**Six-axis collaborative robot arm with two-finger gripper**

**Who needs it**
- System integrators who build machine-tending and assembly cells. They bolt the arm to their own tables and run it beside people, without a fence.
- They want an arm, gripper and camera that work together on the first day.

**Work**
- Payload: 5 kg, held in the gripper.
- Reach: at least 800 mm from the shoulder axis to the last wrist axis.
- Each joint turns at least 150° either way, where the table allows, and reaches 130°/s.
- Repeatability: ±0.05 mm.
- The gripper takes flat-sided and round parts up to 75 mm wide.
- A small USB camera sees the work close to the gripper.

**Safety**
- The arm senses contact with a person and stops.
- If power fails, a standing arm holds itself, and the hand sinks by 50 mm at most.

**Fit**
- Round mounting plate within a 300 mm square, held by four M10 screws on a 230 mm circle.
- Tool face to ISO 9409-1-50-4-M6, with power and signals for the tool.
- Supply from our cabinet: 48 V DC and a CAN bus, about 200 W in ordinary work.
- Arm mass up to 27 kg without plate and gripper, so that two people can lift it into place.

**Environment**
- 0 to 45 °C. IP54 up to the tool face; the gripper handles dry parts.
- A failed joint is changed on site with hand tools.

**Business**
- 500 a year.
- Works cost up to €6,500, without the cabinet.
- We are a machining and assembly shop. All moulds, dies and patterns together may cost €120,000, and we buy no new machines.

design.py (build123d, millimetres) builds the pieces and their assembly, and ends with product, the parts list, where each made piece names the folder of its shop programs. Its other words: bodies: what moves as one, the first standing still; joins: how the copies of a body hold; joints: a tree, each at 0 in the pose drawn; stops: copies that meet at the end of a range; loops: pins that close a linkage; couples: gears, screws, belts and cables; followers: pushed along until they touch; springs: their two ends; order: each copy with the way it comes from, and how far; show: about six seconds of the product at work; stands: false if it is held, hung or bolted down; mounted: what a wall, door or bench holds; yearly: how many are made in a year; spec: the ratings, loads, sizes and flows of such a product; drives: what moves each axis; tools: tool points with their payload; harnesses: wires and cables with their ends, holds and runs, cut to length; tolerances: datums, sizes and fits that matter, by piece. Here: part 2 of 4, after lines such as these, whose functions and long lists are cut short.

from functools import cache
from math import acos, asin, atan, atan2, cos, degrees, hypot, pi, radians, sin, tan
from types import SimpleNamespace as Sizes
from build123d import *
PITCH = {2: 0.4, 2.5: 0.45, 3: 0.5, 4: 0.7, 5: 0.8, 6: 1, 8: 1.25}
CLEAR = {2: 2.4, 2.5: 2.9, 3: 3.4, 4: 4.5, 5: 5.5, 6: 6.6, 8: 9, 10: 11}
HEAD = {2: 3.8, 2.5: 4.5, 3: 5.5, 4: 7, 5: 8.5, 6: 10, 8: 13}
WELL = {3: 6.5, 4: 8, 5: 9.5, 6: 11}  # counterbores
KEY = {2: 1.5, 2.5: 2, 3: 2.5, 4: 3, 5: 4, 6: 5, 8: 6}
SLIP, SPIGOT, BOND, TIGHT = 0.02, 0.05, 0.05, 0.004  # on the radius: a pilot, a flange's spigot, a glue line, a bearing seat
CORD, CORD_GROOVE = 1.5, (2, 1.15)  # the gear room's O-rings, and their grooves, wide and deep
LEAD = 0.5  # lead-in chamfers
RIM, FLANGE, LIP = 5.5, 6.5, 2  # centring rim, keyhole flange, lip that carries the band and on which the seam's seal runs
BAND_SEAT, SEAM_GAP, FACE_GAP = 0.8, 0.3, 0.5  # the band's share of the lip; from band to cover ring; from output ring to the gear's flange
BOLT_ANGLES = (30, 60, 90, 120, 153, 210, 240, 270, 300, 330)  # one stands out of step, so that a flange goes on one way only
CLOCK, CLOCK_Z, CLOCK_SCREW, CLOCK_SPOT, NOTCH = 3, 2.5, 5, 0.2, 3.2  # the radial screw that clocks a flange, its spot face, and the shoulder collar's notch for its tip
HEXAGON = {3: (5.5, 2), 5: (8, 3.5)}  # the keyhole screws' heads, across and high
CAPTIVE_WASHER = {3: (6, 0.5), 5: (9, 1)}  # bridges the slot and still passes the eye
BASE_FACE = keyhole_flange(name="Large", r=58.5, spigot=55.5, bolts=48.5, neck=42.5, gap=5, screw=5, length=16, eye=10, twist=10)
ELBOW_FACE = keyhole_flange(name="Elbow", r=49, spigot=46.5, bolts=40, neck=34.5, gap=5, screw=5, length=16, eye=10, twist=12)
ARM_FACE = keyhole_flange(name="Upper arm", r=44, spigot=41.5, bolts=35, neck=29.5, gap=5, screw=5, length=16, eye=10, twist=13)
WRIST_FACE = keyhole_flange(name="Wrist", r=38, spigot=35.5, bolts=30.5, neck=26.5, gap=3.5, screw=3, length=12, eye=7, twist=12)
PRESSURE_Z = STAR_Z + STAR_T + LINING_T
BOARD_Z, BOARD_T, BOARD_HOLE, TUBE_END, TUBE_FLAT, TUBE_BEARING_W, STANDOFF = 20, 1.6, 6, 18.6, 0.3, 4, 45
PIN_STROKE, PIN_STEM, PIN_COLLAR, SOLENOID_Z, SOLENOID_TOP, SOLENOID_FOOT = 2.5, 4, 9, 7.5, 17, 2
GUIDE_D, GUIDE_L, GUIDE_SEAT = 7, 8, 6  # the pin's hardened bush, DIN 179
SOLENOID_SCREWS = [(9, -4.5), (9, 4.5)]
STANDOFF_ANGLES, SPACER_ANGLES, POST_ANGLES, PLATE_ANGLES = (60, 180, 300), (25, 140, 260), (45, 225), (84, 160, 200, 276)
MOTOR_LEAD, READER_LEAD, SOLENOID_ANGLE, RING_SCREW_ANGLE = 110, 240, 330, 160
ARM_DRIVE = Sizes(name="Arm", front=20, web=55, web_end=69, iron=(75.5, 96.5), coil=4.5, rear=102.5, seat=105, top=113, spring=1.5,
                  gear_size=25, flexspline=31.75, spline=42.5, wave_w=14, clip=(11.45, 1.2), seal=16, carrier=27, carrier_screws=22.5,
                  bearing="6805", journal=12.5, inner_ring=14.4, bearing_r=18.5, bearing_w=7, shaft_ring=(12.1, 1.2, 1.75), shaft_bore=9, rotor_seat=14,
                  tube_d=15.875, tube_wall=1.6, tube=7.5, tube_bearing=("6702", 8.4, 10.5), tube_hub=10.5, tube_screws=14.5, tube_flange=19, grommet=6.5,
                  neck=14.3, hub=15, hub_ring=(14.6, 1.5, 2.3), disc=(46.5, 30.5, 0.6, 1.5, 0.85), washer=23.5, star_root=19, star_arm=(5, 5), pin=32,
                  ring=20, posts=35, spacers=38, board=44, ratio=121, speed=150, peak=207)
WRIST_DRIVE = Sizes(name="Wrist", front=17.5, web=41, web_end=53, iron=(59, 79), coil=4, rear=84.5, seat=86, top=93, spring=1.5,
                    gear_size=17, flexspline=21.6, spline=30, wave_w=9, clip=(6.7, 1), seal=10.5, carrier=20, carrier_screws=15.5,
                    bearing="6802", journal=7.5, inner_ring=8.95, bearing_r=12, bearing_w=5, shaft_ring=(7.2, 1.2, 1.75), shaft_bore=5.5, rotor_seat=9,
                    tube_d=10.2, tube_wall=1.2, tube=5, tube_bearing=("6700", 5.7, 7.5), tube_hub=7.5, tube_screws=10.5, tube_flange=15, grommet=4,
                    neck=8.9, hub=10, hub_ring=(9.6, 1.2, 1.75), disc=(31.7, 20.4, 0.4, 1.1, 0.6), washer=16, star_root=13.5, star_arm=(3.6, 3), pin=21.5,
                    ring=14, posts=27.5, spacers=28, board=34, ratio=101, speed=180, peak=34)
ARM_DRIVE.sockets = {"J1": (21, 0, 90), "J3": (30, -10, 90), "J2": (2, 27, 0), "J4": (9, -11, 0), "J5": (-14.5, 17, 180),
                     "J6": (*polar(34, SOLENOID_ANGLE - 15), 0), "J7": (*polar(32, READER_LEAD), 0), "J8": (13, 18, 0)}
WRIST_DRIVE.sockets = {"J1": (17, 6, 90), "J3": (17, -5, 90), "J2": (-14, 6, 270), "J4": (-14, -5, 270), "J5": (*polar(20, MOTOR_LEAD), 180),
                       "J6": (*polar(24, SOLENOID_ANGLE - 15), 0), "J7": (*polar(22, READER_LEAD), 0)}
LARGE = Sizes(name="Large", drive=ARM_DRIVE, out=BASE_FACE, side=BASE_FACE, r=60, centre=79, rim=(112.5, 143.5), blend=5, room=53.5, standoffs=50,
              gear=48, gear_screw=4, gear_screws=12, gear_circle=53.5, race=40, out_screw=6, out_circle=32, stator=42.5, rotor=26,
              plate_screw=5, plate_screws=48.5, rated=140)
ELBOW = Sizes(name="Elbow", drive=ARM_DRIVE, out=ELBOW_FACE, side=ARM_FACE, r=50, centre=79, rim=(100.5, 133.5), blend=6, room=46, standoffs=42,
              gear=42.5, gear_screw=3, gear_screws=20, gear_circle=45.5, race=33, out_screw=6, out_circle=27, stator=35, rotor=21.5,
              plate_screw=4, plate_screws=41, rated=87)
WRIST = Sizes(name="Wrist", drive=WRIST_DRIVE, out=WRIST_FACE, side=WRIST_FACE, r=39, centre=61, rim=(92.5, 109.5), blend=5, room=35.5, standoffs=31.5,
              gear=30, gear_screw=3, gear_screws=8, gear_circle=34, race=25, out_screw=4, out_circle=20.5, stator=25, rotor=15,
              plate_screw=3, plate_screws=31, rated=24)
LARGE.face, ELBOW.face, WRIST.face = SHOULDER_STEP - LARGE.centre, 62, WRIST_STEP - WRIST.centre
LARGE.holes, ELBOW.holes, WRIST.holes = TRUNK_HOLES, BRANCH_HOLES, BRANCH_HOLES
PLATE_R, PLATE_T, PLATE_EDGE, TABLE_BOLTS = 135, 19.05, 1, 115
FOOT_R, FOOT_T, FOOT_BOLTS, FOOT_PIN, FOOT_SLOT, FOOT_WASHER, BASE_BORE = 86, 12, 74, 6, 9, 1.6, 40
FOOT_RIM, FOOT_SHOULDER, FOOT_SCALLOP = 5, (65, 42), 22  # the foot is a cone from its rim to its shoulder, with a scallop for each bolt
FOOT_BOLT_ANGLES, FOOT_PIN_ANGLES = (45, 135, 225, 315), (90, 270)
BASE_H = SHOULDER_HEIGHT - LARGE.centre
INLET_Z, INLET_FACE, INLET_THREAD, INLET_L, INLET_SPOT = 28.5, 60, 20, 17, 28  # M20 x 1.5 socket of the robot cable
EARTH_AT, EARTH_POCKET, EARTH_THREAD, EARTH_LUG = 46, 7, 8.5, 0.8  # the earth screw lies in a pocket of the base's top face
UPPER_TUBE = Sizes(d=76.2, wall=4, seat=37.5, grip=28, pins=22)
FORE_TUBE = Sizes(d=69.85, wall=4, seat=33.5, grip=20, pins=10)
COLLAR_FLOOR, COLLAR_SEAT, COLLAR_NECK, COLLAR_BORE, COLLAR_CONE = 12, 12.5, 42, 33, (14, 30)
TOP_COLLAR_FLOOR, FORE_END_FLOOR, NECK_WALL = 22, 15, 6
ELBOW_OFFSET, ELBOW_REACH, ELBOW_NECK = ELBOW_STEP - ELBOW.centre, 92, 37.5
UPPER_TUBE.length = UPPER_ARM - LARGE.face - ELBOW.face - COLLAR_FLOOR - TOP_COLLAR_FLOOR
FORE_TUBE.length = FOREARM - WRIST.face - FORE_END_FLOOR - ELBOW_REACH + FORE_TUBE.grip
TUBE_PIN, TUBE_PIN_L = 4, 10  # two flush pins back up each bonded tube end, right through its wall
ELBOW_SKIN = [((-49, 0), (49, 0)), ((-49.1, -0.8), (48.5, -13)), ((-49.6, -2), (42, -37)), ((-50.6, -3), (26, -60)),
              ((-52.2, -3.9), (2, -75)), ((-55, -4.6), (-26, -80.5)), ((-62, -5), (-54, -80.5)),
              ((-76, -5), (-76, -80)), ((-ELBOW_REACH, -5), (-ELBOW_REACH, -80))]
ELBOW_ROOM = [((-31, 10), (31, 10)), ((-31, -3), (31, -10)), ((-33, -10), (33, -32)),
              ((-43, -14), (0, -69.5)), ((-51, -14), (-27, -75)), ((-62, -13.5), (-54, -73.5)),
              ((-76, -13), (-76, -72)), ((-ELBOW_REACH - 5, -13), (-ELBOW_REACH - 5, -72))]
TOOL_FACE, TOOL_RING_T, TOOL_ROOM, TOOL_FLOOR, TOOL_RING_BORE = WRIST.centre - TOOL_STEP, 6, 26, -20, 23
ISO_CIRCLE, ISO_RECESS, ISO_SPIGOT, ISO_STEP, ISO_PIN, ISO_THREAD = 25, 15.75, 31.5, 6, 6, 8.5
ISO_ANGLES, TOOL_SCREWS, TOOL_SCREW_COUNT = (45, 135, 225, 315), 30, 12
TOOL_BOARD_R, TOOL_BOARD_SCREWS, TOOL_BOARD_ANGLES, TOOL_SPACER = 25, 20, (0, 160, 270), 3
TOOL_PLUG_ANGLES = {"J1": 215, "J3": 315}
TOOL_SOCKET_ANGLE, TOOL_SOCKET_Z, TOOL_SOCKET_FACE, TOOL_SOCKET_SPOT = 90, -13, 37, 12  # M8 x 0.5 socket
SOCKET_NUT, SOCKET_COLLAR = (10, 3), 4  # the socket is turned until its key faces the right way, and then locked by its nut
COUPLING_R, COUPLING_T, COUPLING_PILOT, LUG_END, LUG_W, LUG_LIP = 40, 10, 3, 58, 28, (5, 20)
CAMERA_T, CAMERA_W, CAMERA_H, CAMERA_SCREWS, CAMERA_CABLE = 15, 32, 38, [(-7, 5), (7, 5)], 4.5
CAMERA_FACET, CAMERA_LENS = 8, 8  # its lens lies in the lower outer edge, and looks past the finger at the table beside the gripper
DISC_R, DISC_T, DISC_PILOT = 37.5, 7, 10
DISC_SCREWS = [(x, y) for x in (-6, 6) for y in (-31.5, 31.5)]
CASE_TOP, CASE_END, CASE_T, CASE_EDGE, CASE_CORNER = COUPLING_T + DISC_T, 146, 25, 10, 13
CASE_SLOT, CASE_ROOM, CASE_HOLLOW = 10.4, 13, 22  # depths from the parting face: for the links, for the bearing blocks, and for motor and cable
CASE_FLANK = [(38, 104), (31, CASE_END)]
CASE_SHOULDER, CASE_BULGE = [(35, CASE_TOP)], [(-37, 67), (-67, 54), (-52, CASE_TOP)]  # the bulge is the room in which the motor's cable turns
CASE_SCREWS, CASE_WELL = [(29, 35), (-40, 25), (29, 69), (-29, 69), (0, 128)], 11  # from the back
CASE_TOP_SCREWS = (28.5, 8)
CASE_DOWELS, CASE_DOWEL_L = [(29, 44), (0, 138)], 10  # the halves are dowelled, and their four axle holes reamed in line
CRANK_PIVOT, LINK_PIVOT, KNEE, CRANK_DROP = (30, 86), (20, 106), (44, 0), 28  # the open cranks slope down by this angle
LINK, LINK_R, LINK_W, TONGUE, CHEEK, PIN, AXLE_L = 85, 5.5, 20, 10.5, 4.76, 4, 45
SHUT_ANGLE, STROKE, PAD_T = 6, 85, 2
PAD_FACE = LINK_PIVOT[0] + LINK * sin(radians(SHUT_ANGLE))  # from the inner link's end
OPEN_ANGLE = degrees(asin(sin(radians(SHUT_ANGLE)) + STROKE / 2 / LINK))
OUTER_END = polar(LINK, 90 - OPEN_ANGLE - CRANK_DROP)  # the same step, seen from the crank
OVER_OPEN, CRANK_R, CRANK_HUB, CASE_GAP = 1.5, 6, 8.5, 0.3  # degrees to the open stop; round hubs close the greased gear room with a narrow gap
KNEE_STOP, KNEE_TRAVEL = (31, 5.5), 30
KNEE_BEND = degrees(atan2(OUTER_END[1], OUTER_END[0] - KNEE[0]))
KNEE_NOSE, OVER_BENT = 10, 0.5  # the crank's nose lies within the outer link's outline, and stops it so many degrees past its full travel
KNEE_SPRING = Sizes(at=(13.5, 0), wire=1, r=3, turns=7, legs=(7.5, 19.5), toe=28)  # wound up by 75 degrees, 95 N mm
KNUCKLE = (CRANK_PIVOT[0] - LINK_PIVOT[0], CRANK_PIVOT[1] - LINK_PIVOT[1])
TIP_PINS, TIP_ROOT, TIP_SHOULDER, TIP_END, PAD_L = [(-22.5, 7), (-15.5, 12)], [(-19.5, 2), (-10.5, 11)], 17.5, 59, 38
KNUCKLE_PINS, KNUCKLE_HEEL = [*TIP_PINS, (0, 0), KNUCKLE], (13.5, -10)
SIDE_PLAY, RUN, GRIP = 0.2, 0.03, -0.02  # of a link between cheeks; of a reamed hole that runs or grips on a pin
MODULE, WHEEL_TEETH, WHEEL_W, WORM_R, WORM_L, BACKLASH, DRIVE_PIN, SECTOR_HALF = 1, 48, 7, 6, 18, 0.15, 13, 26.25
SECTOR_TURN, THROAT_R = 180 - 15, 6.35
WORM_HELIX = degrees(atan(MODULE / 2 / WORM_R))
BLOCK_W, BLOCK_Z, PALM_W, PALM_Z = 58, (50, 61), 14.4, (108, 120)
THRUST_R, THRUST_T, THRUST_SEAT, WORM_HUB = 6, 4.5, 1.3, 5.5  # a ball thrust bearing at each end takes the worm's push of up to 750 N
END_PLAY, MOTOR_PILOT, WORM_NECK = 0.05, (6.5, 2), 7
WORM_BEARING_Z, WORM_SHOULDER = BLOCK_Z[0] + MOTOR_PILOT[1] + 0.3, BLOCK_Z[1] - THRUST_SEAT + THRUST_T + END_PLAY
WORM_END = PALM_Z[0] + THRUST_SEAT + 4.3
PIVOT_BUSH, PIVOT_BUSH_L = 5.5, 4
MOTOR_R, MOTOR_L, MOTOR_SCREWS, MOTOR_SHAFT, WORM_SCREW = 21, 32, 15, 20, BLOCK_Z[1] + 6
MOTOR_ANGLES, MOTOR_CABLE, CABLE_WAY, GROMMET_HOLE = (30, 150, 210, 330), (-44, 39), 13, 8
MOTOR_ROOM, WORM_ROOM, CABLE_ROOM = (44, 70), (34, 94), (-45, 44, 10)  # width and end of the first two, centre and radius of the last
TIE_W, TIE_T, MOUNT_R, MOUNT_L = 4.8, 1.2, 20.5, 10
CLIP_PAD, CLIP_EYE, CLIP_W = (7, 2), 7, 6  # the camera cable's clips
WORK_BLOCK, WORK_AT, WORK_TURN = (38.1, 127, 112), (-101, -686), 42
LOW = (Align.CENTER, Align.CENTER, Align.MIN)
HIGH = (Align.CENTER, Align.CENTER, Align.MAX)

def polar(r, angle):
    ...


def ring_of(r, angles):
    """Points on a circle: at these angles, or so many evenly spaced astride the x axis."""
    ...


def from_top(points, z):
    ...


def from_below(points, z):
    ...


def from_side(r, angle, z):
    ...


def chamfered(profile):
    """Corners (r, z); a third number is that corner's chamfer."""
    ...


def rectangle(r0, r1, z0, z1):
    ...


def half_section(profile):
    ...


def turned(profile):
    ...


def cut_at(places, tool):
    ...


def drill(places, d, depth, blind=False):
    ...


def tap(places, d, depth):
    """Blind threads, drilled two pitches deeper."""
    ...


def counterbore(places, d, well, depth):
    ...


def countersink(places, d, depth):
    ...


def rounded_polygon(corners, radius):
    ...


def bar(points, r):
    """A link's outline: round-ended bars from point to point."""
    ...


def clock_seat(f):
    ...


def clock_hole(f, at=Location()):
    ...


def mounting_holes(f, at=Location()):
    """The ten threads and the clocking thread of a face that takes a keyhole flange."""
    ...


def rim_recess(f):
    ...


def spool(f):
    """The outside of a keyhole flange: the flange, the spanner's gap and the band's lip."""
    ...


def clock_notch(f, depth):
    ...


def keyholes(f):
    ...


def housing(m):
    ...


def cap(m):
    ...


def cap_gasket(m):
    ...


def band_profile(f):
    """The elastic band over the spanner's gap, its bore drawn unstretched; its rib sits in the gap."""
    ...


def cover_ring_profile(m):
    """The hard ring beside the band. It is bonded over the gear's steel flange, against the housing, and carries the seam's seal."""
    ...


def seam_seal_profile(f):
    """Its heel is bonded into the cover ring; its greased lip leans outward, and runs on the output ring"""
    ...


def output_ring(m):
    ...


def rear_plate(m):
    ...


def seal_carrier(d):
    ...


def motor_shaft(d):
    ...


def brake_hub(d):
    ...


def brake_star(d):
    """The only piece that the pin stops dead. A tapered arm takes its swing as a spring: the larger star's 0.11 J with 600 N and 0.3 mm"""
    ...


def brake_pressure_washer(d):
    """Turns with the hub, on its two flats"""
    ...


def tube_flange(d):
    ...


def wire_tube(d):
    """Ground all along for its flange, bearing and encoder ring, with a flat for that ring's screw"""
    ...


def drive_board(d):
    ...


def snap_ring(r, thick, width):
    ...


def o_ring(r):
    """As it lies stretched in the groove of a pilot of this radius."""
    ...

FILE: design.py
def encoder_reader(d):
    """Lies between the two magnet rings, with a head on each side."""
    with BuildPart() as part:
        with BuildSketch():
            Circle(d.ring + 1.5)
            add(bar(ring_of(d.posts, POST_ANGLES), 3.5))
            add(bar([(0, 0), polar(d.ring + 5, READER_LEAD + 4)], 4))
            Circle(d.tube + 1.8, mode=Mode.SUBTRACT)
            with Locations(*ring_of(d.posts, POST_ANGLES)):
                Circle(1.6, mode=Mode.SUBTRACT)
        extrude(amount=BOARD_T)
        with Locations(Rot(0, 0, READER_LEAD + 4) * Pos(d.ring + 5, 0, BOARD_T)):
            Box(5, 6, 2.5, align=LOW)
    return part.part


def brake_solenoid():
    leg, z = PIN_COLLAR / 2 + 0.4, SOLENOID_TOP - 4 - PIN_STROKE
    with BuildPart() as part:
        with BuildSketch(Plane.XZ):
            Polygon((leg, 0), (6.5, 0), (6.5, 9), (5.5, 10), (5.5, SOLENOID_TOP), (-5, SOLENOID_TOP), (-5, SOLENOID_Z), (leg, SOLENOID_Z), align=None)
        extrude(amount=5.5, both=True)
        with BuildSketch():
            with Locations((leg + 3.5, 0)):
                RectangleRounded(7, 14.5, 1)
        extrude(amount=SOLENOID_FOOT)
        drill(from_top(SOLENOID_SCREWS, SOLENOID_FOOT), CLEAR[2.5], SOLENOID_FOOT)
        revolve(half_section([(0, 0), (2.1, 0), (2.1, z), (2.8, z), (2.8, SOLENOID_TOP - 1), (0, SOLENOID_TOP - 1)]), Axis.Z, mode=Mode.SUBTRACT)
    return part.part


def brake_pin():
    """Drawn pulled in, as under power; the solenoid's own spring drops its collar between the star's arms. A hardened bush guides its stem, and takes the blow."""
    stem, collar, z0, z1 = PIN_STEM / 2 - 0.01, PIN_COLLAR / 2, PRESSURE_Z, SOLENOID_Z - 0.1
    return turned([(0, -5.5), (stem, -5.5, 0.3), (stem, z0), (collar, z0, 0.1), (collar, z1), (stem, z1), (stem, SOLENOID_TOP - 4), (2.7, SOLENOID_TOP - 4),
                   (2.7, SOLENOID_TOP - 1), (0, SOLENOID_TOP - 1)])


def brake_guide():
    bore, r = PIN_STEM / 2 + 0.01, GUIDE_D / 2
    return turned([(bore, 0), (r, 0, 0.7), (r, GUIDE_L), (bore, GUIDE_L, 0.3)])


def slit_grommet(profile, holes):
    """Each pair of wires is laid in from the side, and is gripped when the seat closes the slits."""
    with BuildPart() as part:
        revolve(half_section(profile), Axis.Z)
        with BuildSketch():
            for y, bore in holes.values():
                with Locations((0, y)):
                    Circle(bore / 2)
                add(bar([(0, y), (0, 6 * y)], 0.1))
        extrude(amount=5, both=True, mode=Mode.SUBTRACT)
    return part.part


def wire_grommet(d, holes):
    return slit_grommet([(0, -1), (d.grommet + 1.5, -1, LEAD), (d.grommet + 1.5, 0), (d.grommet + 0.05, 0), (d.grommet + 0.05, 2.6), (0, 2.6)], holes)


def board_grommet(holes):
    r, lip = BOARD_HOLE + 0.05, BOARD_HOLE + 1.2
    return slit_grommet([(0, -0.8), (lip, -0.8, LEAD), (lip, 0), (r, 0), (r, BOARD_T), (lip, BOARD_T), (lip, BOARD_T + 1.5, LEAD), (0, BOARD_T + 1.5)], holes)


# ---------------------------------------------------------------- Fasteners
def hexagon(across, z):
    with BuildSketch(Plane.XY.offset(z)) as sketch:
        RegularPolygon(across / 2, 6, major_radius=False)
    return sketch.sketch


def shank(d, length):
    return [(0, -length), (d / 2, -length, 0.12 * d)]


def cap_screw(d, length):
    with BuildPart() as part:
        revolve(half_section([*shank(d, length), (d / 2, 0), (HEAD[d] / 2, 0), (HEAD[d] / 2, d, d / 10), (0, d)]), Axis.Z)
        extrude(hexagon(KEY[d], d), -0.55 * d, mode=Mode.SUBTRACT)
    return part.part


def button_screw(d, length):
    with BuildPart() as part:
        revolve(half_section([*shank(d, length), (d / 2, 0), (0.95 * d, 0), (0.95 * d, 0.12 * d), (0.75 * d, 0.38 * d), (0.42 * d, 0.55 * d),
                              (0, 0.55 * d)]), Axis.Z)
        extrude(hexagon(KEY[d] - 0.5, 0.55 * d), -0.35 * d, mode=Mode.SUBTRACT)
    return part.part


def sunk_screw(d, length):
    with BuildPart() as part:
        revolve(half_section([*shank(d, length), (d / 2, -0.62 * d), (1.12 * d, 0), (0, 0)]), Axis.Z)
        extrude(hexagon(KEY[d] - 0.5, 0), -0.44 * d, mode=Mode.SUBTRACT)
    return part.part


def set_screw(d, length):
    with BuildPart() as part:
        revolve(half_section([*shank(d, length), (d / 2, 0), (0, 0)]), Axis.Z)
        extrude(hexagon(d / 2, 0), -d / 2, mode=Mode.SUBTRACT)
    return part.part


def hex_screw(d, length):
    """With its captive washer, whose underside lies on z = 0."""
    (across, high), (washer, thick) = HEXAGON[d], CAPTIVE_WASHER[d]
    with BuildPart() as part:
        revolve(half_section([*shank(d, length - thick), (d / 2, 0), (washer / 2, 0), (washer / 2, thick), (0, thick)]), Axis.Z)
        extrude(hexagon(across, thick), high)
    return part.part


def dowel(d, length):
    return turned([(0, 0), (d / 2, 0, 0.3), (d / 2, length, 0.3), (0, length)])


def pillar(length):
    """Hexagon standoff, M3 male below and female above."""
    with BuildPart() as part:
        revolve(half_section([*shank(3, 6), (1.5, 0), (0, 0)]), Axis.Z)
        extrude(hexagon(5, 0), length)
        drill([Pos(0, 0, length)], 3, 8)
    return part.part


# ---------------------------------------------------------------- The modules' pieces, size by size
def make_large_housing():
    return housing(LARGE)


def make_large_cap():
    return cap(LARGE)


def make_large_cap_gasket():
    return cap_gasket(LARGE)


def make_large_output_ring():
    return output_ring(LARGE)


def make_large_rear_plate():
    return rear_plate(LARGE)


def make_elbow_housing():
    return housing(ELBOW)


def make_elbow_cap():
    return cap(ELBOW)


def make_elbow_cap_gasket():
    return cap_gasket(ELBOW)


def make_elbow_output_ring():
    return output_ring(ELBOW)


def make_elbow_rear_plate():
    return rear_plate(ELBOW)


def make_wrist_housing():
    return housing(WRIST)


def make_wrist_cap():
    return cap(WRIST)


def make_wrist_cap_gasket():
    return cap_gasket(WRIST)


def make_wrist_output_ring():
    return output_ring(WRIST)


def make_wrist_rear_plate():
    return rear_plate(WRIST)


def make_large_band():
    return turned(band_profile(BASE_FACE))


def make_elbow_band():
    return turned(band_profile(ELBOW_FACE))


def make_upper_arm_band():
    return turned(band_profile(ARM_FACE))


def make_wrist_band():
    return turned(band_profile(WRIST_FACE))


def make_large_cover_ring():
    return turned(cover_ring_profile(LARGE))


def make_large_seam_seal():
    return turned(seam_seal_profile(LARGE.out))


def make_elbow_cover_ring():
    return turned(cover_ring_profile(ELBOW))


def make_elbow_seam_seal():
    return turned(seam_seal_profile(ELBOW.out))


def make_wrist_cover_ring():
    return turned(cover_ring_profile(WRIST))


def make_wrist_seam_seal():
    return turned(seam_seal_profile(WRIST.out))


def make_arm_motor_shaft():
    return motor_shaft(ARM_DRIVE)


def make_arm_brake_star():
    return brake_star(ARM_DRIVE)


def make_arm_brake_pressure_washer():
    return brake_pressure_washer(ARM_DRIVE)


def make_arm_seal_carrier():
    return seal_carrier(ARM_DRIVE)


def make_arm_tube_flange():
    return tube_flange(ARM_DRIVE)


def make_arm_wire_tube():
    return wire_tube(ARM_DRIVE)


def make_arm_drive_board():
    return drive_board(ARM_DRIVE)


def make_arm_brake_hub():
    return brake_hub(ARM_DRIVE)


def make_wrist_motor_shaft():
    return motor_shaft(WRIST_DRIVE)


def make_wrist_brake_star():
    return brake_star(WRIST_DRIVE)


def make_wrist_brake_pressure_washer():
    return brake_pressure_washer(WRIST_DRIVE)


def make_wrist_seal_carrier():
    return seal_carrier(WRIST_DRIVE)


def make_wrist_tube_flange():
    return tube_flange(WRIST_DRIVE)


def make_wrist_wire_tube():
    return wire_tube(WRIST_DRIVE)


def make_wrist_drive_board():
    return drive_board(WRIST_DRIVE)


def make_wrist_brake_hub():
    return brake_hub(WRIST_DRIVE)


# ---------------------------------------------------------------- Plate, base, links and tool flange
def make_base_plate():
    with BuildPart() as part:
        with BuildSketch():
            Circle(PLATE_R)
        extrude(amount=PLATE_T)
        chamfer(part.edges().sort_by(Axis.Z)[-1], PLATE_EDGE)
        drill(from_top(ring_of(FOOT_BOLTS, FOOT_BOLT_ANGLES), PLATE_T), 8, PLATE_T)
        drill(from_top(ring_of(FOOT_BOLTS, FOOT_PIN_ANGLES), PLATE_T), FOOT_PIN + GRIP, PLATE_T)
        countersink(from_top(ring_of(TABLE_BOLTS, 4), PLATE_T), 10, PLATE_T)  # four M10 screws must hold it to the table
    return part.part


def base_profile():
    f = BASE_FACE
    return [(BASE_BORE, 0), (FOOT_R, 0, LEAD), (FOOT_R, FOOT_RIM), (*FOOT_SHOULDER, 3), (f.r, BASE_H + RIM),
            (f.spigot, BASE_H + RIM, LEAD), (f.spigot, BASE_H), (BASE_BORE, BASE_H, 1)]


def foot_scallop(angle):
    return [polar(r, angle) for r in (FOOT_R + FOOT_SCALLOP / 2, FOOT_BOLTS)]


def foot_pin_hole():
    return from_below(ring_of(FOOT_BOLTS, FOOT_PIN_ANGLES[:1]), 0)


def foot_slot():
    """The second pin only clocks the foot, in a short slot"""
    return [polar(FOOT_BOLTS + end, FOOT_PIN_ANGLES[1]) for end in (-1, 1)]


def earth_pocket():
    return [(BASE_BORE - 5, 0), (EARTH_AT, 0)]


def make_base():
    with BuildPart() as part:
        revolve(half_section(base_profile()), Axis.Z)
        mounting_holes(BASE_FACE, Pos(0, 0, BASE_H))
        drill([Pos(0, 0, BASE_H) * clock_seat(BASE_FACE) * Pos(0, 0, FOOT_T)], WELL[CLOCK], FOOT_T)
        for a in FOOT_BOLT_ANGLES:
            extrude(Plane.XY.offset(FOOT_T) * bar(foot_scallop(a), FOOT_SCALLOP / 2), BASE_H, mode=Mode.SUBTRACT)
        drill(from_top(ring_of(FOOT_BOLTS, FOOT_BOLT_ANGLES), FOOT_T), CLEAR[8], FOOT_T)
        drill(foot_pin_hole(), FOOT_PIN + RUN, FOOT_SLOT)
        drill(foot_pin_hole(), FOOT_PIN - 0.2, FOOT_SLOT + 1, blind=True)
        extrude(bar(foot_slot(), (FOOT_PIN + RUN) / 2 + SLIP), FOOT_SLOT, mode=Mode.SUBTRACT)
        extrude(Plane.XY.offset(BASE_H) * bar(earth_pocket(), 5), -EARTH_POCKET, mode=Mode.SUBTRACT)
        tap([Pos(EARTH_AT, 0, BASE_H - EARTH_POCKET)], 4, EARTH_THREAD)
        drill([from_side(FOOT_R, 180, INLET_Z)], INLET_SPOT, FOOT_R - INLET_FACE)
        drill([from_side(INLET_FACE, 180, INLET_Z)], INLET_THREAD, INLET_FACE - BASE_BORE + 3)
    return part.part


def tube_socket(tube, floor, bore):
    return [(tube.seat, floor + tube.grip, LEAD), (tube.seat, floor), (bore, floor, LEAD), (bore, 0, 1)]


def tube_pins(r, z):
    return [from_side(r, a, z) for a in (90, 270)]


def shoulder_collar_profile():
    f = BASE_FACE
    return [(f.spigot - SPIGOT, 0, LEAD), (f.spigot - SPIGOT, RIM + 0.3), (f.r, RIM + 0.3, 0.3), (f.r, COLLAR_CONE[0]), (COLLAR_NECK, COLLAR_CONE[1]),
            (COLLAR_NECK, COLLAR_FLOOR + UPPER_TUBE.grip, 1.5), *tube_socket(UPPER_TUBE, COLLAR_FLOOR, COLLAR_BORE)]


def make_shoulder_collar():
    with BuildPart() as part:
        revolve(half_section(shoulder_collar_profile()), Axis.Z)
        counterbore(from_top(ring_of(BASE_FACE.bolts, BOLT_ANGLES), COLLAR_CONE[1]), 5, COLLAR_CONE[1] - COLLAR_SEAT, COLLAR_CONE[1])
        clock_notch(BASE_FACE, RIM)
        drill(tube_pins(COLLAR_NECK + 1, COLLAR_FLOOR + UPPER_TUBE.pins), TUBE_PIN + GRIP, 8)
    return part.part


def tube_end_profile(f, tube, floor):
    return [*spool(f), (f.spigot - SPIGOT, f.band + SEAM_GAP), (f.r, f.band + SEAM_GAP, 0.3), (f.r, floor + tube.grip, 2),
            *tube_socket(tube, floor, f.neck - NECK_WALL)]


def tube_end(f, tube, floor):
    with BuildPart() as part:
        revolve(half_section(tube_end_profile(f, tube, floor)), Axis.Z)
        keyholes(f)
        drill(tube_pins(f.r, floor + tube.pins), TUBE_PIN + GRIP, 8)
    return part.part


def make_elbow_collar():
    return tube_end(ARM_FACE, UPPER_TUBE, TOP_COLLAR_FLOOR)


def make_forearm_end():
    return tube_end(WRIST_FACE, FORE_TUBE, FORE_END_FLOOR)


def link_tube_profile(t):
    r, seat, step = t.d / 2, t.seat - BOND, t.grip + 0.5
    return [(r - t.wall, 0), (seat, 0, LEAD), (seat, step), (r, step), (r, t.length - step), (seat, t.length - step), (seat, t.length, LEAD), (r - t.wall, t.length)]


def link_tube(t):
    with BuildPart() as part:
        revolve(half_section(link_tube_profile(t)), Axis.Z)
        drill(tube_pins(t.seat, t.pins) + tube_pins(t.seat, t.length - t.pins), TUBE_PIN + GRIP, 8)
    return part.part


def make_upper_arm_tube():
    return link_tube(UPPER_TUBE)


def make_forearm_tube():
    return link_tube(FORE_TUBE)


def elbow_loft(rows):
    with BuildPart() as part:
        for (x0, z0), (x1, z1) in rows:
            across = Vector(x1 - x0, 0, z1 - z0)
            with BuildSketch(Plane(((x0 + x1) / 2, 0, (z0 + z1) / 2), x_dir=-across, z_dir=across.cross(Vector(0, 1, 0)))):
                Circle(across.length / 2)
        loft()
    return part.part


def forearm_axis(along):
    """A place on the forearm's axis, seen from the elbow's output face."""
    return Plane((-along, 0, -ELBOW_OFFSET), x_dir=(0, 0, -1), z_dir=(-1, 0, 0)).location


def make_elbow():
    f, t = ELBOW_FACE, FORE_TUBE
    floor = forearm_axis(ELBOW_REACH - t.grip)
    with BuildPart() as part:
        add(elbow_loft(ELBOW_SKIN))
        Cylinder(f.r, RIM, align=LOW, rotation=(0, 0, 180))
        revolve(half_section(rim_recess(f)), Axis.Z, mode=Mode.SUBTRACT)
        add(elbow_loft(ELBOW_ROOM), mode=Mode.SUBTRACT)
        cut_at([floor], turned([(0, 0), (t.seat, 0), (t.seat, t.grip - LEAD), (t.seat + LEAD, t.grip), (0, t.grip)]))
        mounting_holes(f)
        drill([floor * p for p in tube_pins(ELBOW_NECK + 1, t.pins)], TUBE_PIN + GRIP, 8)
    return part.part


def tool_ring_profile():
    f = WRIST_FACE
    return [(TOOL_RING_BORE, 0, LEAD), (TOOL_RING_BORE, -TOOL_RING_T - 1.5), (TOOL_ROOM - SLIP, -TOOL_RING_T - 1.5, 0.3), (TOOL_ROOM - SLIP, -TOOL_RING_T),
            (f.r, -TOOL_RING_T, 0.3), (f.r, RIM, 0.3), (f.spigot, RIM, LEAD), (f.spigot, 0)]


def make_tool_flange_ring():
    f = WRIST_FACE
    with BuildPart() as part:
        revolve(half_section(tool_ring_profile()), Axis.Z)
        drill(from_top(ring_of(f.bolts, BOLT_ANGLES), 0), f.screw, TOOL_RING_T)
        countersink(from_top(ring_of(TOOL_SCREWS, TOOL_SCREW_COUNT), 0), 3, TOOL_RING_T)
        clock_hole(f)
    return part.part


def tool_flange_profile():
    r, z = WRIST_FACE.r, TOOL_FACE + ISO_STEP
    return [(0, z), (ISO_RECESS, z), (ISO_RECESS, TOOL_FACE, LEAD), (ISO_SPIGOT, TOOL_FACE, LEAD), (ISO_SPIGOT, z), (r, z, 1.5),
            (r, -TOOL_RING_T, 0.3), (TOOL_ROOM, -TOOL_RING_T, 0.3), (TOOL_ROOM, TOOL_FLOOR), (0, TOOL_FLOOR)]


def make_tool_flange():
    with BuildPart() as part:
        revolve(half_section(tool_flange_profile()), Axis.Z)
        tap(from_below(ring_of(ISO_CIRCLE, ISO_ANGLES), TOOL_FACE), 6, ISO_THREAD)
        drill(from_below([(-ISO_CIRCLE, 0)], TOOL_FACE), ISO_PIN, ISO_STEP + 1)
        drill(from_below([(-ISO_CIRCLE, 0)], TOOL_FACE), ISO_PIN - 0.2, ISO_STEP + 2, blind=True)
        tap(from_top(ring_of(TOOL_SCREWS, TOOL_SCREW_COUNT), -TOOL_RING_T), 3, 7)
        tap(from_top(ring_of(TOOL_BOARD_SCREWS, TOOL_BOARD_ANGLES), TOOL_FLOOR), 2.5, 6.2)
        drill([from_side(TOOL_SOCKET_FACE + 2, TOOL_SOCKET_ANGLE, TOOL_SOCKET_Z)], TOOL_SOCKET_SPOT, 2)
        drill([from_side(TOOL_SOCKET_FACE, TOOL_SOCKET_ANGLE, TOOL_SOCKET_Z)], 8, TOOL_SOCKET_FACE - TOOL_ROOM + 1)
    return part.part


def tool_sockets():
    """48 V and bus face the middle, the tool's lines face the M8 socket."""
    return {ref: (*polar(20.5, a), a - 90) for ref, a in TOOL_PLUG_ANGLES.items()} | {"J5": (0, 8, 180)}


def make_tool_board():
    with BuildPart() as part:
        with BuildSketch():
            Circle(TOOL_BOARD_R)
            with Locations(*ring_of(TOOL_BOARD_SCREWS, TOOL_BOARD_ANGLES)):
                Circle(1.35, mode=Mode.SUBTRACT)
        extrude(amount=BOARD_T)
    return part.part


def base_socket():
    r = INLET_THREAD / 2
    return turned([(0, -INLET_L), (r, -INLET_L, 1), (r, 0), (12.5, 0), (12.5, 4, LEAD), (11.5, 4), (11.5, 20, LEAD), (8, 20), (8, 8), (0, 8)])


def base_plug():
    with BuildPart() as part:
        revolve(half_section([(0, 8), (8, 8, LEAD), (8, 20), (13, 20, 1), (13, 42, 2), (9, 42), (9, 46), (0, 46)]), Axis.Z)
        drill(from_top(ring_of(13.5, 16), 39), 2.4, 16)
    return part.part


def base_plug_gland():
    with BuildPart() as part:
        extrude(hexagon(19, 46), 9)
        revolve(half_section([(0, 55), (9, 55), (9, 62, 3), (0, 62)]), Axis.Z)
    return part.part


def tool_socket():
    """Two flats on its collar hold it while the nut is tightened."""
    with BuildPart() as part:
        revolve(half_section([(0, -7), (4, -7, LEAD), (4, SOCKET_COLLAR), (5.5, SOCKET_COLLAR), (5.5, 7, LEAD), (3, 7), (3, 1), (0, 1)]), Axis.Z)
        with Locations((-6, 0, SOCKET_COLLAR), (6, 0, SOCKET_COLLAR)):
            Box(2, 11, 7, align=LOW, mode=Mode.SUBTRACT)
    return part.part


def tool_socket_nut():
    across, high = SOCKET_NUT
    with BuildPart() as part:
        extrude(hexagon(across, 0), high)
        drill([Pos(0, 0, high)], 8, high)
    return part.part


def tool_plug():
    """An angled M8 plug with a fluted nut; its cable leaves along +x."""
    with BuildPart() as part:
        revolve(half_section([(0, 1), (3, 1, 0.3), (3, 7), (5.5, 7, 0.3), (5.5, 11.5, 0.3), (4.8, 11.5), (4.8, 22, 1.5), (0, 22)]), Axis.Z)
        drill(from_top(ring_of(5.7, 16), 11.5), 1.2, 4.5)
        with BuildSketch(Plane.YZ):
            with Locations((0, 16)):
                Circle(4)
        extrude(amount=18, taper=3)
    return part.part


# ---------------------------------------------------------------- Gripper
def camera_place():
    """The camera sits in the corner between the coupling's lug and its lip."""
    return Pos(LUG_END - LUG_LIP[0], 0, COUPLING_T)


def camera_screws(x):
    return [Pos(x, y, z) * Rot(0, 90, 0) for y, z in CAMERA_SCREWS]


def make_gripper_coupling():
    with BuildPart() as part:
        with BuildSketch() as plate:
            Circle(COUPLING_R)
            Rectangle(LUG_END, LUG_W, align=(Align.MIN, Align.CENTER))
            fillet([v for v in plate.vertices() if abs(v.Y) > 1 and v.X < COUPLING_R], 6)
            fillet(plate.vertices().group_by(Axis.X)[-1], 2)
        extrude(amount=LUG_LIP[1])
        with Locations((LUG_END - LUG_LIP[0], 0, COUPLING_T)):
            Box(2 * LUG_END, 2 * LUG_END, LUG_LIP[1], align=(Align.MAX, Align.CENTER, Align.MIN), mode=Mode.SUBTRACT)
        revolve(half_section([(0, -COUPLING_PILOT), (ISO_RECESS - SPIGOT, -COUPLING_PILOT, 0.3), (ISO_RECESS - SPIGOT, 0), (0, 0)]), Axis.Z)
        counterbore(from_top(ring_of(ISO_CIRCLE, ISO_ANGLES), COUPLING_T), 6, 6.5, COUPLING_T)
        drill(from_top([(ISO_CIRCLE, 0)], COUPLING_T), ISO_PIN + GRIP, COUPLING_T)
        drill(from_top([(0, 0)], COUPLING_T), 2 * DISC_PILOT, COUPLING_PILOT)
        drill(from_top(DISC_SCREWS, COUPLING_T), 4, COUPLING_T)
        drill([camera_place() * p for p in camera_screws(LUG_LIP[0])], CLEAR[3], LUG_LIP[0])
    return part.part


def case_top_screws():
    return [(i * CASE_TOP_SCREWS[0], k * CASE_TOP_SCREWS[1]) for i in (-1, 1) for k in (-1, 1)]


def gripper_base_profile():
    return [(0, -2), (DISC_PILOT - SLIP, -2, LEAD), (DISC_PILOT - SLIP, 0), (DISC_R, 0, 0.3), (DISC_R, DISC_T, 1), (0, DISC_T)]


def make_gripper_base():
    with BuildPart() as part:
        revolve(half_section(gripper_base_profile()), Axis.Z)
        counterbore(from_top(DISC_SCREWS, DISC_T), 4, 4, DISC_T)
        counterbore(from_below(case_top_screws(), 0), 4, 4.5, DISC_T)
    return part.part


def pivots():
    return [(s * x, y) for x, y in (CRANK_PIVOT, LINK_PIVOT) for s in (1, -1)]


def case_outline():
    with BuildSketch() as sketch:
        Polygon(*CASE_SHOULDER, *CASE_FLANK, *[(-x, y) for x, y in reversed(CASE_FLANK)], *CASE_BULGE, align=None)
        fillet([v for v in sketch.vertices() if v.Y > CASE_TOP + 1], CASE_CORNER)
    return sketch.sketch

def swing_room(pivot, r, first, last):
    """What a round-ended link sweeps between two angles."""
    rays = [Vector(pivot) + Vector(polar(r, a + side)) + Vector(polar(reach, a))
            for a, side, reach in ((first, -90, 0), (first, -90, LINK), (last, 90, LINK), (last, 90, 0))]
    with BuildSketch() as sketch:
        Polygon(*rays, align=None)
        with Locations(pivot):
            Circle(r)
    return sketch.sketch


def sector_turn(hand):
    """The far sector is turned over, and stands half a pitch further on."""
    return SECTOR_TURN + (hand < 0) * 180 / WHEEL_TEETH


def gear_room(hand):
    """One side's room of worm and sector, and the mouths of crank and inner link; the sector's flank stops on the room's wall when the hand is open."""
    stop = sector_turn(hand) - SECTOR_HALF - OVER_OPEN
    wall = (PALM_W / 2 - CRANK_PIVOT[0]) / cos(radians(stop))
    low, high, relief = (Vector(CRANK_PIVOT) + Vector(polar(r, a)) for r, a in ((26.5, 240), (wall, stop), (CRANK_HUB + 1, stop)))
    with BuildSketch() as sketch:
        Polygon((0, low.Y), low, CRANK_PIVOT, high, (high.X, sum(PALM_Z) / 2), (0, sum(PALM_Z) / 2), align=None)
        with Locations(CRANK_PIVOT):
            Circle(CRANK_HUB + CASE_GAP)
        fillet([v for v in sketch.vertices() if 1 < v.X < CRANK_PIVOT[0] and v.Y < CRANK_PIVOT[1]], 2.5)
        with Locations(relief):
            Circle(3)
        add(swing_room(CRANK_PIVOT, CRANK_R + CASE_GAP, CRANK_DROP - OVER_OPEN, CRANK_DROP + OPEN_ANGLE - SHUT_ANGLE + 2 * OVER_OPEN))
        Polygon(*rectangle(CRANK_PIVOT[0], LINK, CRANK_PIVOT[1], CASE_END), align=None)
        add(swing_room(LINK_PIVOT, LINK_R + CASE_GAP, 88 - OPEN_ANGLE - OVER_OPEN, 90))
        if hand < 0:
            mirror(about=Plane.YZ, mode=Mode.REPLACE)
    return sketch.sketch


def case_half():
    """Lies on its parting face, z = 0."""
    with BuildPart() as part:
        extrude(case_outline(), CASE_T)
        fillet([e for e in part.edges().group_by(Axis.Z)[-1] if e.center().Y > CASE_TOP + 1], CASE_EDGE)
        for hand in (1, -1):
            extrude(gear_room(hand), CASE_SLOT, dir=(0, 0, 1), mode=Mode.SUBTRACT)
        with BuildSketch() as rooms:
            for width, y0, y1 in ((BLOCK_W, *BLOCK_Z), (PALM_W, *PALM_Z)):
                with Locations((0, y0)):
                    Rectangle(width, y1 - y0, align=(Align.CENTER, Align.MIN))
            fillet(rooms.vertices(), 2.5)
        extrude(amount=CASE_ROOM, mode=Mode.SUBTRACT)
        with BuildSketch():
            for width, end in (MOTOR_ROOM, WORM_ROOM):
                RectangleRounded(width, end, 5, align=(Align.CENTER, Align.MIN))
            add(bar([(0, MOTOR_CABLE[1]), MOTOR_CABLE], CABLE_WAY / 2))
            with Locations(CABLE_ROOM[:2]):
                Circle(CABLE_ROOM[2])
        extrude(amount=CASE_HOLLOW, mode=Mode.SUBTRACT)
        tap([Pos(s * CASE_TOP_SCREWS[0], CASE_TOP, CASE_TOP_SCREWS[1]) * Rot(90, 0, 0) for s in (-1, 1)], 4, 9)
    return part.part


def dowel_holes(points, d, depth):
    drill(from_below(points, 0), d, depth)
    drill(from_below(points, 0), PIN - 0.2, depth + 1, blind=True)


def make_gripper_case_front():
    with BuildPart() as part:
        add(case_half())
        drill(from_top(pivots(), CASE_T), PIN + RUN, CASE_T)
        tap(from_below(CASE_SCREWS, 0), 3, 7)
        dowel_holes(CASE_DOWELS, PIN + RUN, CASE_DOWEL_L / 2 + 1)
    return part.part


def from_behind(points):
    """Points of the case, as the back half has them."""
    return [(-x, y) for x, y in points]


def make_gripper_case_back():
    with BuildPart() as part:
        mirror(case_half(), Plane.YZ)
        drill(from_top(pivots(), CASE_T), PIN + GRIP, CASE_T)
        counterbore(from_top(from_behind(CASE_SCREWS), CASE_T), 3, CASE_WELL, CASE_T)
        dowel_holes(from_behind(CASE_DOWELS), PIN + GRIP, CASE_DOWEL_L / 2)
        drill(from_top(from_behind([MOTOR_CABLE]), CASE_T), GROMMET_HOLE, CASE_T)
    return part.part


def bearing_block(width, span):
    with BuildSketch(Plane.XZ) as sketch:
        with Locations((0, sum(span) / 2)):
            RectangleRounded(width - 0.06, span[1] - span[0] - 0.06, 2.6)
    extrude(sketch.sketch, CASE_ROOM - 0.03, both=True)


def block_seats():
    """Through the web; for the thrust bearing; and from the other side, for the motor's pilot and the radial bearing, which slides and takes no thrust."""
    return (7, BLOCK_Z[1] - BLOCK_Z[0]), (2 * (THRUST_R + SPIGOT), THRUST_SEAT), (2 * (MOTOR_PILOT[0] + TIGHT), WORM_BEARING_Z + 5.4 - BLOCK_Z[0])


def make_gripper_motor_block():
    (z0, z1), (way_through, thrust, radial) = BLOCK_Z, block_seats()
    with BuildPart() as part:
        bearing_block(BLOCK_W, BLOCK_Z)
        drill([Pos(0, 0, z1)], *way_through)
        drill([Pos(0, 0, z1)], *thrust)
        drill(from_below([(0, 0)], z0), *radial)
        drill(from_top(ring_of(MOTOR_SCREWS, MOTOR_ANGLES), z1), CLEAR[3], z1 - z0)
    return part.part


def palm_seats():
    """For the thrust bearing, and for the end bearing, which slides and has room at both faces, so that it takes no thrust."""
    return [(2 * (THRUST_R + SLIP), THRUST_SEAT), (9 + 2 * TIGHT, WORM_END + 0.7 - PALM_Z[0])]


def make_gripper_palm():
    with BuildPart() as part:
        bearing_block(PALM_W, PALM_Z)
        for d, depth in palm_seats():
            drill(from_below([(0, 0)], PALM_Z[0]), d, depth)
    return part.part


def worm_profile():
    z0, z1, tip = CRANK_PIVOT[1] - WORM_L / 2, CRANK_PIVOT[1] + WORM_L / 2, WORM_R + MODULE
    top, bore, seat = WORM_BEARING_Z, BLOCK_Z[0] + MOTOR_SHAFT + 1, PALM_Z[0] + THRUST_SEAT
    return [(0, bore + 2.1), (1.9, bore + 1), (1.9, bore), (2, bore), (2, top), (3 + TIGHT, top, 0.3), (3 + TIGHT, WORM_SHOULDER),
            (WORM_HUB, WORM_SHOULDER, 0.3), (WORM_HUB, z0 - WORM_NECK), (4.5, z0 - WORM_NECK), (4.5, z0), (tip, z0, 1), (tip, z1, 1), (4.5, z1), (4.5, seat - THRUST_T),
            (3 + TIGHT, seat - THRUST_T), (3 + TIGHT, seat, 0.3), (2 + TIGHT / 2, seat), (2 + TIGHT / 2, WORM_END, 0.3), (0, WORM_END)]


def worm_groove():
    """Root radius and width, and the height at which the groove crosses +x next to the sectors' centres."""
    return WORM_R - 1.25 * MODULE, MODULE * (pi / 2 - 2.5 * tan(radians(20))), CRANK_PIVOT[1]


def make_gripper_worm():
    lead, (root, width, middle) = pi * MODULE, worm_groove()
    z, flank = middle - 4 * lead, 2.5 * tan(radians(20))
    with BuildPart() as turn:
        with BuildLine() as path:
            Helix(lead, lead, WORM_R, center=(0, 0, z))
        groove = [(root, z - width / 2), (root + 2.5, z - width / 2 - flank), (root + 2.5, z + width / 2 + flank), (root, z + width / 2)]
        sweep(half_section(groove), path.line, is_frenet=True)
    with BuildPart() as part:
        revolve(half_section(worm_profile()), Axis.Z)
        for k in range(8):
            cut_at([Pos(0, 0, k * lead)], turn.part)
        drill([from_side(WORM_HUB, 90, WORM_SCREW)], 3, WORM_HUB)
    return part.part


def throat(z):
    """How far the teeth move outward at this height, as they wrap round the worm."""
    return THROAT_R - (THROAT_R**2 - z**2) ** 0.5


def wheel_teeth(z):
    """The involute teeth round +x, in the plane at this height; they twist with the worm's lead angle."""
    pitch = MODULE * WHEEL_TEETH / 2
    involute = lambda r: tan(a := acos(pitch * cos(radians(20)) / r)) - a
    half = lambda r: degrees((pi * MODULE / 4 - BACKLASH / 2 + throat(z) * tan(radians(20))) / pitch + involute(pitch) - involute(r))
    radii, twist = [pitch + throat(z) + k * MODULE for k in (-1.25, 0, 1)], degrees(z * tan(radians(WORM_HELIX)) / pitch)
    with BuildSketch(Plane.XY.offset(z)) as sketch:
        with BuildLine():
            last = first = (-pitch, 0)
            for k in range(-4, 5):
                for side in (-1, 1):
                    flank = [polar(r, twist + k * 360 / WHEEL_TEETH + side * half(r)) for r in radii[::-side]]
                    Line(last, flank[0])
                    ThreePointArc(*flank)
                    last = flank[-1]
            Line(last, first)
        make_face()
    return sketch.sketch


def sector_pin():
    """A quarter pitch off a tooth: turned over, the same sector meshes on the worm's other side."""
    return polar(DRIVE_PIN, 90 / WHEEL_TEETH)


def sector_blank(r):
    with BuildPart() as part:
        with BuildSketch() as sketch:
            Polygon((0, 0), polar(2 * r, -SECTOR_HALF), polar(2 * r, SECTOR_HALF), align=None)
            Circle(r, mode=Mode.INTERSECT)
            Circle(CRANK_HUB)
            fillet([v for v in sketch.vertices() if 0 < v.X < CRANK_HUB], 2.5)
        extrude(amount=TONGUE / 2, both=True)
        with BuildSketch(mode=Mode.PRIVATE) as rim:
            Circle(2 * r)
            Circle(DRIVE_PIN + 6, mode=Mode.SUBTRACT)
        tongue(rim.sketch, WHEEL_W)
    return part.part


def make_gripper_worm_sector():
    with BuildPart() as part:
        loft([wheel_teeth(k * WHEEL_W / 4) for k in range(-2, 3)])
        Cylinder(DRIVE_PIN + 7, 2 * TONGUE)
        add(sector_blank(CRANK_PIVOT[0]), mode=Mode.INTERSECT)
        drill(from_top([(0, 0)], TONGUE / 2), PIN + RUN, TONGUE)
        drill(from_top([sector_pin()], TONGUE / 2), PIN + GRIP, TONGUE)
    return part.part


def crank_pins():
    return [polar(DRIVE_PIN, SECTOR_TURN - CRANK_DROP + 90 / WHEEL_TEETH), KNEE, KNEE_SPRING.at]


def crank_blank():
    x, y = polar(CRANK_R, KNEE_BEND - 90)
    with BuildPart() as part:
        with BuildSketch():
            Circle(CRANK_HUB)
            add(bar([(0, 0), KNEE], CRANK_R))
            with Locations(KNEE):
                Polygon((0, 0), (x, y), (KNEE_NOSE, y + (KNEE_NOSE - x) * tan(radians(KNEE_BEND))), (KNEE_NOSE, CRANK_R), (0, CRANK_R), align=None)
            add(bar([(0, 0), crank_pins()[0]], LINK_R - 1))
        extrude(amount=CHEEK)
    return part.part


def make_finger_crank():
    with BuildPart() as part:
        add(crank_blank())
        with Locations(KNEE_STOP):
            Box(KNEE[0], CRANK_R, CHEEK, align=Align.MIN, mode=Mode.SUBTRACT)
        drill(from_top([(0, 0)], CHEEK), PIVOT_BUSH, CHEEK)
        drill(from_top(crank_pins(), CHEEK), PIN + GRIP, CHEEK)
    return part.part


def tongue(sketch, thickness):
    """Thins a link from both sides where the sketch lies."""
    for way in (1, -1):
        extrude(Plane.XY.offset(way * thickness / 2) * sketch, LINK_W, dir=(0, 0, way), mode=Mode.SUBTRACT)


def make_finger_outer_link():
    """Its shoulders stop on the cranks at both ends of the knee's travel; between these, the spring's leg lies in a notch and presses on its toe."""
    (x, y), s = KNEE_STOP, KNEE_SPRING
    toe = 0.2 - s.r - s.wire / 2
    with BuildSketch() as between_cranks:
        for turn in (0, KNEE_TRAVEL + OVER_BENT):
            add(Pos(*KNEE) * Rot(0, 0, turn) * rounded_polygon(rectangle(-KNEE[0], KNEE_NOSE + 5, -20, y), 5))
        with Locations(KNEE):
            Circle(CRANK_R + 0.5)
    with BuildPart() as part:
        with BuildSketch():
            add(bar([KNEE, OUTER_END], CRANK_R))
            Polygon((s.toe, -CRANK_R), (KNEE[0], -CRANK_R), OUTER_END, (x + 2, y + 5), (x + 2, toe + 1), (s.toe, toe + 1), align=None)
            add(bar([(0, toe + 2.5), (x + 3, toe + 2.5)], 2.5), mode=Mode.SUBTRACT)
        extrude(amount=LINK_W / 2, both=True)
        tongue(between_cranks.sketch, TONGUE - 2 * SIDE_PLAY)
        tongue(Pos(*OUTER_END) * Rot(0, 0, KNEE_BEND) * rounded_polygon(rectangle(-9, 10, -10, 10), 1), TONGUE - 2 * SIDE_PLAY)
        drill(from_top([KNEE, OUTER_END], LINK_W / 2), PIVOT_BUSH, LINK_W)
    return part.part


def knee_spring_ends():
    """The angle at which the coil starts, and the tips of the legs that lie on the sector's hub and on the outer link's toe."""
    s, z = KNEE_SPRING, 0.57 * KNEE_SPRING.turns
    start = 180 + degrees(acos((CRANK_HUB + s.wire / 2 - 0.2 + s.r) / s.at[0]))
    return start, Vector(*polar(s.r, start), -z) + Vector(polar(s.legs[0], start - 90)), Vector(s.legs[1], -s.r, z)


def knee_spring():
    s, (start, first, last) = KNEE_SPRING, knee_spring_ends()
    with BuildPart() as part:
        with BuildLine() as path:
            coil = Helix(2 * last.Z / (s.turns + (270 - start) / 360), 2 * last.Z, s.r, center=(0, 0, first.Z), mode=Mode.PRIVATE).rotate(Axis.Z, start)
            add(coil)
        with BuildSketch(Plane(coil @ 0, z_dir=coil % 0)):
            Circle(s.wire / 2)
        sweep(path=path.line, is_frenet=True)
        for root, tip in ((coil @ 0, first), (coil @ 1, last)):
            extrude(part.faces().filter_by(GeomType.PLANE).sort_by_distance(root)[0], (tip - root).length, dir=(tip - root).normalized())
    return part.part


def make_finger_inner_link():
    with BuildPart() as part:
        extrude(bar([(0, 0), (LINK, 0)], LINK_R), LINK_W / 2 + SIDE_PLAY, both=True)
        tongue(rounded_polygon(rectangle(LINK - 26, LINK + 10, -10, 10), 1), TONGUE - 2 * SIDE_PLAY)
        drill(from_top([(0, 0), (LINK, 0)], LINK_W), PIVOT_BUSH, 2 * LINK_W)
    return part.part


def make_finger_knuckle():
    with BuildPart() as part:
        with BuildSketch():
            Polygon(KNUCKLE, KNUCKLE_HEEL, (0, 1), TIP_PINS[1], TIP_PINS[0], (-7, -3), align=None)
            offset(amount=LINK_R - 0.7)
        extrude(amount=CHEEK)
        drill(from_top(KNUCKLE_PINS, CHEEK), PIN + GRIP, CHEEK)
    return part.part


def make_fingertip():
    x, top, back = PAD_T - PAD_FACE, TIP_ROOT[0][1], TIP_ROOT[1][0]
    with BuildPart() as part:
        extrude(rounded_polygon([(x, top), *TIP_ROOT, (back, TIP_SHOULDER + 4), (x + 5, TIP_END), (x, TIP_END)], 1), LINK_W / 2 + 1, both=True)
        tongue(rounded_polygon(rectangle(x - 5, 10, top - 5, TIP_SHOULDER), 1), TONGUE)
        drill(from_top(TIP_PINS, TONGUE / 2), PIN + GRIP, TONGUE)
    return part.part


def make_finger_pad():
    with BuildPart() as part:
        with BuildSketch():
            RectangleRounded(LINK_W, PAD_L, 2)
        extrude(amount=PAD_T)
    return part.part


def pivot_bush():
    """Its bore is sized last, with a burnishing mandrel after pressing in, so that it runs on an m6 pin"""
    bore, r = (PIN + RUN) / 2, PIVOT_BUSH / 2 + SLIP
    return turned([(bore, -PIVOT_BUSH_L), (r, -PIVOT_BUSH_L, 0.3), (r, 0, 0.3), (bore, 0)])


def work_block():
    with BuildPart() as part:
        Box(*WORK_BLOCK, align=LOW)
    return part.part


def gripper_motor():
    pilot, high = MOTOR_PILOT
    with BuildPart() as part:
        revolve(half_section([(0, -MOTOR_L), (MOTOR_R, -MOTOR_L, 1), (MOTOR_R, 0, 0.3), (pilot - SLIP, 0), (pilot - SLIP, high, 0.3), (2.03, high), (2.03, -4),
                              (4.03, -4), (4.03, -7), (0, -7)]), Axis.Z)
        drill(from_top(ring_of(MOTOR_SCREWS, MOTOR_ANGLES), 0), 3, 6)
    return part.part


def gripper_motor_shaft():
    with BuildPart() as part:
        revolve(half_section([(0, -6.95), (4, -6.95), (4, -4.05), (1.99, -4.05), (1.99, MOTOR_SHAFT, 0.3), (0, MOTOR_SHAFT)]), Axis.Z)
        with Locations((0, 2.5, MOTOR_SHAFT)):
            Box(4, 2, 8, align=HIGH, mode=Mode.SUBTRACT)
    return part.part


def cable_grommet():
    r, z = GROMMET_HOLE / 2 + 0.05, CASE_HOLLOW - CASE_T
    return turned([(2, z), (r, z, LEAD), (r, 0), (5.5, 0), (5.5, 2, 1), (2, 2)])


def cable_tie(r):
    """A double-loop tie: one loop round the arm, one round the cable."""
    with BuildPart() as part:
        with BuildSketch():
            Circle(r + TIE_T)
            with Locations((tie_eye(r), 0)):
                Circle(CAMERA_CABLE / 2 + TIE_T)
                Circle(CAMERA_CABLE / 2, mode=Mode.SUBTRACT)
            with PolarLocations(r + 2, 1, 9):
                Rectangle(4, 5)
            Circle(r, mode=Mode.SUBTRACT)
        extrude(amount=TIE_W / 2, both=True)
    return part.part


def tie_eye(r):
    return r + TIE_T + CAMERA_CABLE / 2


def cable_clip():
    """An eye on an adhesive pad; the cable lies along x."""
    (r, thick), eye = CLIP_PAD, CAMERA_CABLE / 2
    with BuildPart() as part:
        with BuildSketch(Plane.YZ):
            Rectangle(CAMERA_CABLE, CLIP_EYE, align=(Align.CENTER, Align.MIN))
            with Locations((0, CLIP_EYE)):
                Circle(eye + TIE_T)
                Circle(eye, mode=Mode.SUBTRACT)
        extrude(amount=CLIP_W / 2, both=True)
        revolve(half_section([(0, 0), (r, 0), (r, thick, 1), (0, thick)]), Axis.Z)
    return part.part


def camera():
    with BuildPart() as part:
        with BuildSketch(Plane.XZ) as side:
            Polygon(*chamfered([(0, 0), (0, CAMERA_H, CAMERA_FACET), (-CAMERA_T, CAMERA_H), (-CAMERA_T, 0)]), align=None)
            fillet(side.vertices(), 1.5)
        extrude(amount=CAMERA_W / 2, both=True)
        fillet(part.edges().filter_by(Plane.XZ), 1)
        drill([Pos(-CAMERA_FACET / 2, 0, CAMERA_H - CAMERA_FACET / 2) * Rot(0, 45, 0)], CAMERA_LENS, 1)
        drill(camera_screws(0), 3, 7)
    return part.part


def tie_mount():
    """A saddle on an adhesive pad, which follows a bore; the wires lie along z, on its -x side."""
    with BuildPart() as part:
        with BuildSketch():
            Rectangle(4, 6, align=(Align.MAX, Align.CENTER))
            with Locations((-MOUNT_R, 0)):
                Circle(MOUNT_R, mode=Mode.INTERSECT)
        extrude(amount=MOUNT_L / 2, both=True)
        with Locations((-2, 0)):
            Box(1.6, 6, MOUNT_L - 3, mode=Mode.SUBTRACT)
    return part.part


# ---------------------------------------------------------------- The list of pieces
ALU, HARD_ALU = "aluminium 6061-T6", "aluminium 7075-T6"
CAST_ALU = "aluminium A356"
ORANGE, SILVER, BLACK = "#ee6a16 paint", "aluminium", "#1c1c1e anodised"
BEARING_STEEL = {"material": "bearing steel 100Cr6", "finish": "steel"}
PIECES, BUILDERS, PLACES, BODIES = {}, {}, {}, {"base": []}
JOINS, JOINTS, COUPLES, DRIVES, STOPS, LOOPS, SPRINGS, FOLLOWERS = [], [], [], [], [], [], [], []
UP, DOWN = (0, 0, 1), (0, 0, -1)
STRETCHED = "press"  # bands are stretched on by hand, and peel off again
LOCKED = "press"  # a round plug is pushed in and locked by its own threaded ring


def point(frame, x=0, y=0, z=0):
    return [round(v, 4) for v in (frame * Pos(x, y, z)).position]


def way(frame, direction=UP):
    return [round(v, 6) for v in (frame * Pos(*direction)).position - frame.position]


def made(name, material, finish, **more):
    folder = name.lower().replace(" ", "_")
    PIECES[name], BUILDERS[name] = {"folder": folder, "material": material, "finish": finish, **more}, globals()["make_" + folder]
    return name


def bought(name, sold_as, builder, **more):
    PIECES[name], BUILDERS[name] = {"bought": sold_as, **more}, builder
    return name


def fastener(kind, d, length):
    standard, builder = {"Cap": ("ISO4762", cap_screw), "Button": ("ISO7380", button_screw), "Countersunk": ("ISO10642", sunk_screw),
                         "Set": ("ISO4026", set_screw)}[kind]
    finish = "blackened steel" if kind in ("Cap", "Set") and d < 8 else "zinc steel"
    return bought(f"{kind} screw M{d}x{length}, thread lock", f"{standard} M{d}x{length}", lambda: builder(d, length), finish=finish)


def pin(d, length):
    return bought(f"Dowel pin {d}x{length}", f"ISO2338 {d}x{length}", lambda: dowel(d, length))


def hard_pin(length):
    return bought(f"Hardened dowel pin {PIN}x{length}", f"hardened dowel pin DIN 6325 {PIN} m6 x {length}", lambda: dowel(PIN, length), **BEARING_STEEL)


def thread(male, d, at, z0, z1, pitch=None):
    return {"male": male, "d": d, "pitch": pitch or PITCH[d], "from": [*at, z0], "to": [*at, z1]}


def standoff(name, length):
    return bought(name, f"hexagon standoff M3 x {length}, male and female", lambda: pillar(length), material="brass C360", finish="nickel",
                  grams=round(0.17 * length, 1),
                  threads=[thread(True, 3, (0, 0), 0, -6), thread(False, 3, (0, 0), length, length - 8)])


def lugless_ring(name, r, ring):
    return bought(name, f"snap ring SW {2 * r:g} for a shaft, without lugs", lambda: snap_ring(*ring), material="spring steel", finish="blackened steel", flexible=True)


def cord(name, body, frame, r, z):
    bore = int(2 * (r - CORD_GROOVE[1]) / 1.01 * 2) / 2  # stretched by 1% or more
    return put(bought(name, f"O-ring {bore:g} x {CORD} NBR 70", lambda: o_ring(r), material="rubber NBR", finish="black rubber"), body, frame * Pos(0, 0, z))


def put(name, body, *places):
    """Sets copies of a piece on a body, and gives their names."""
    copies = PLACES.setdefault(name, [])
    names = [f"{name}-{len(copies) + k + 1}" for k in range(len(places))]
    copies.extend(places)
    BODIES.setdefault(body, []).extend(names)
    return names
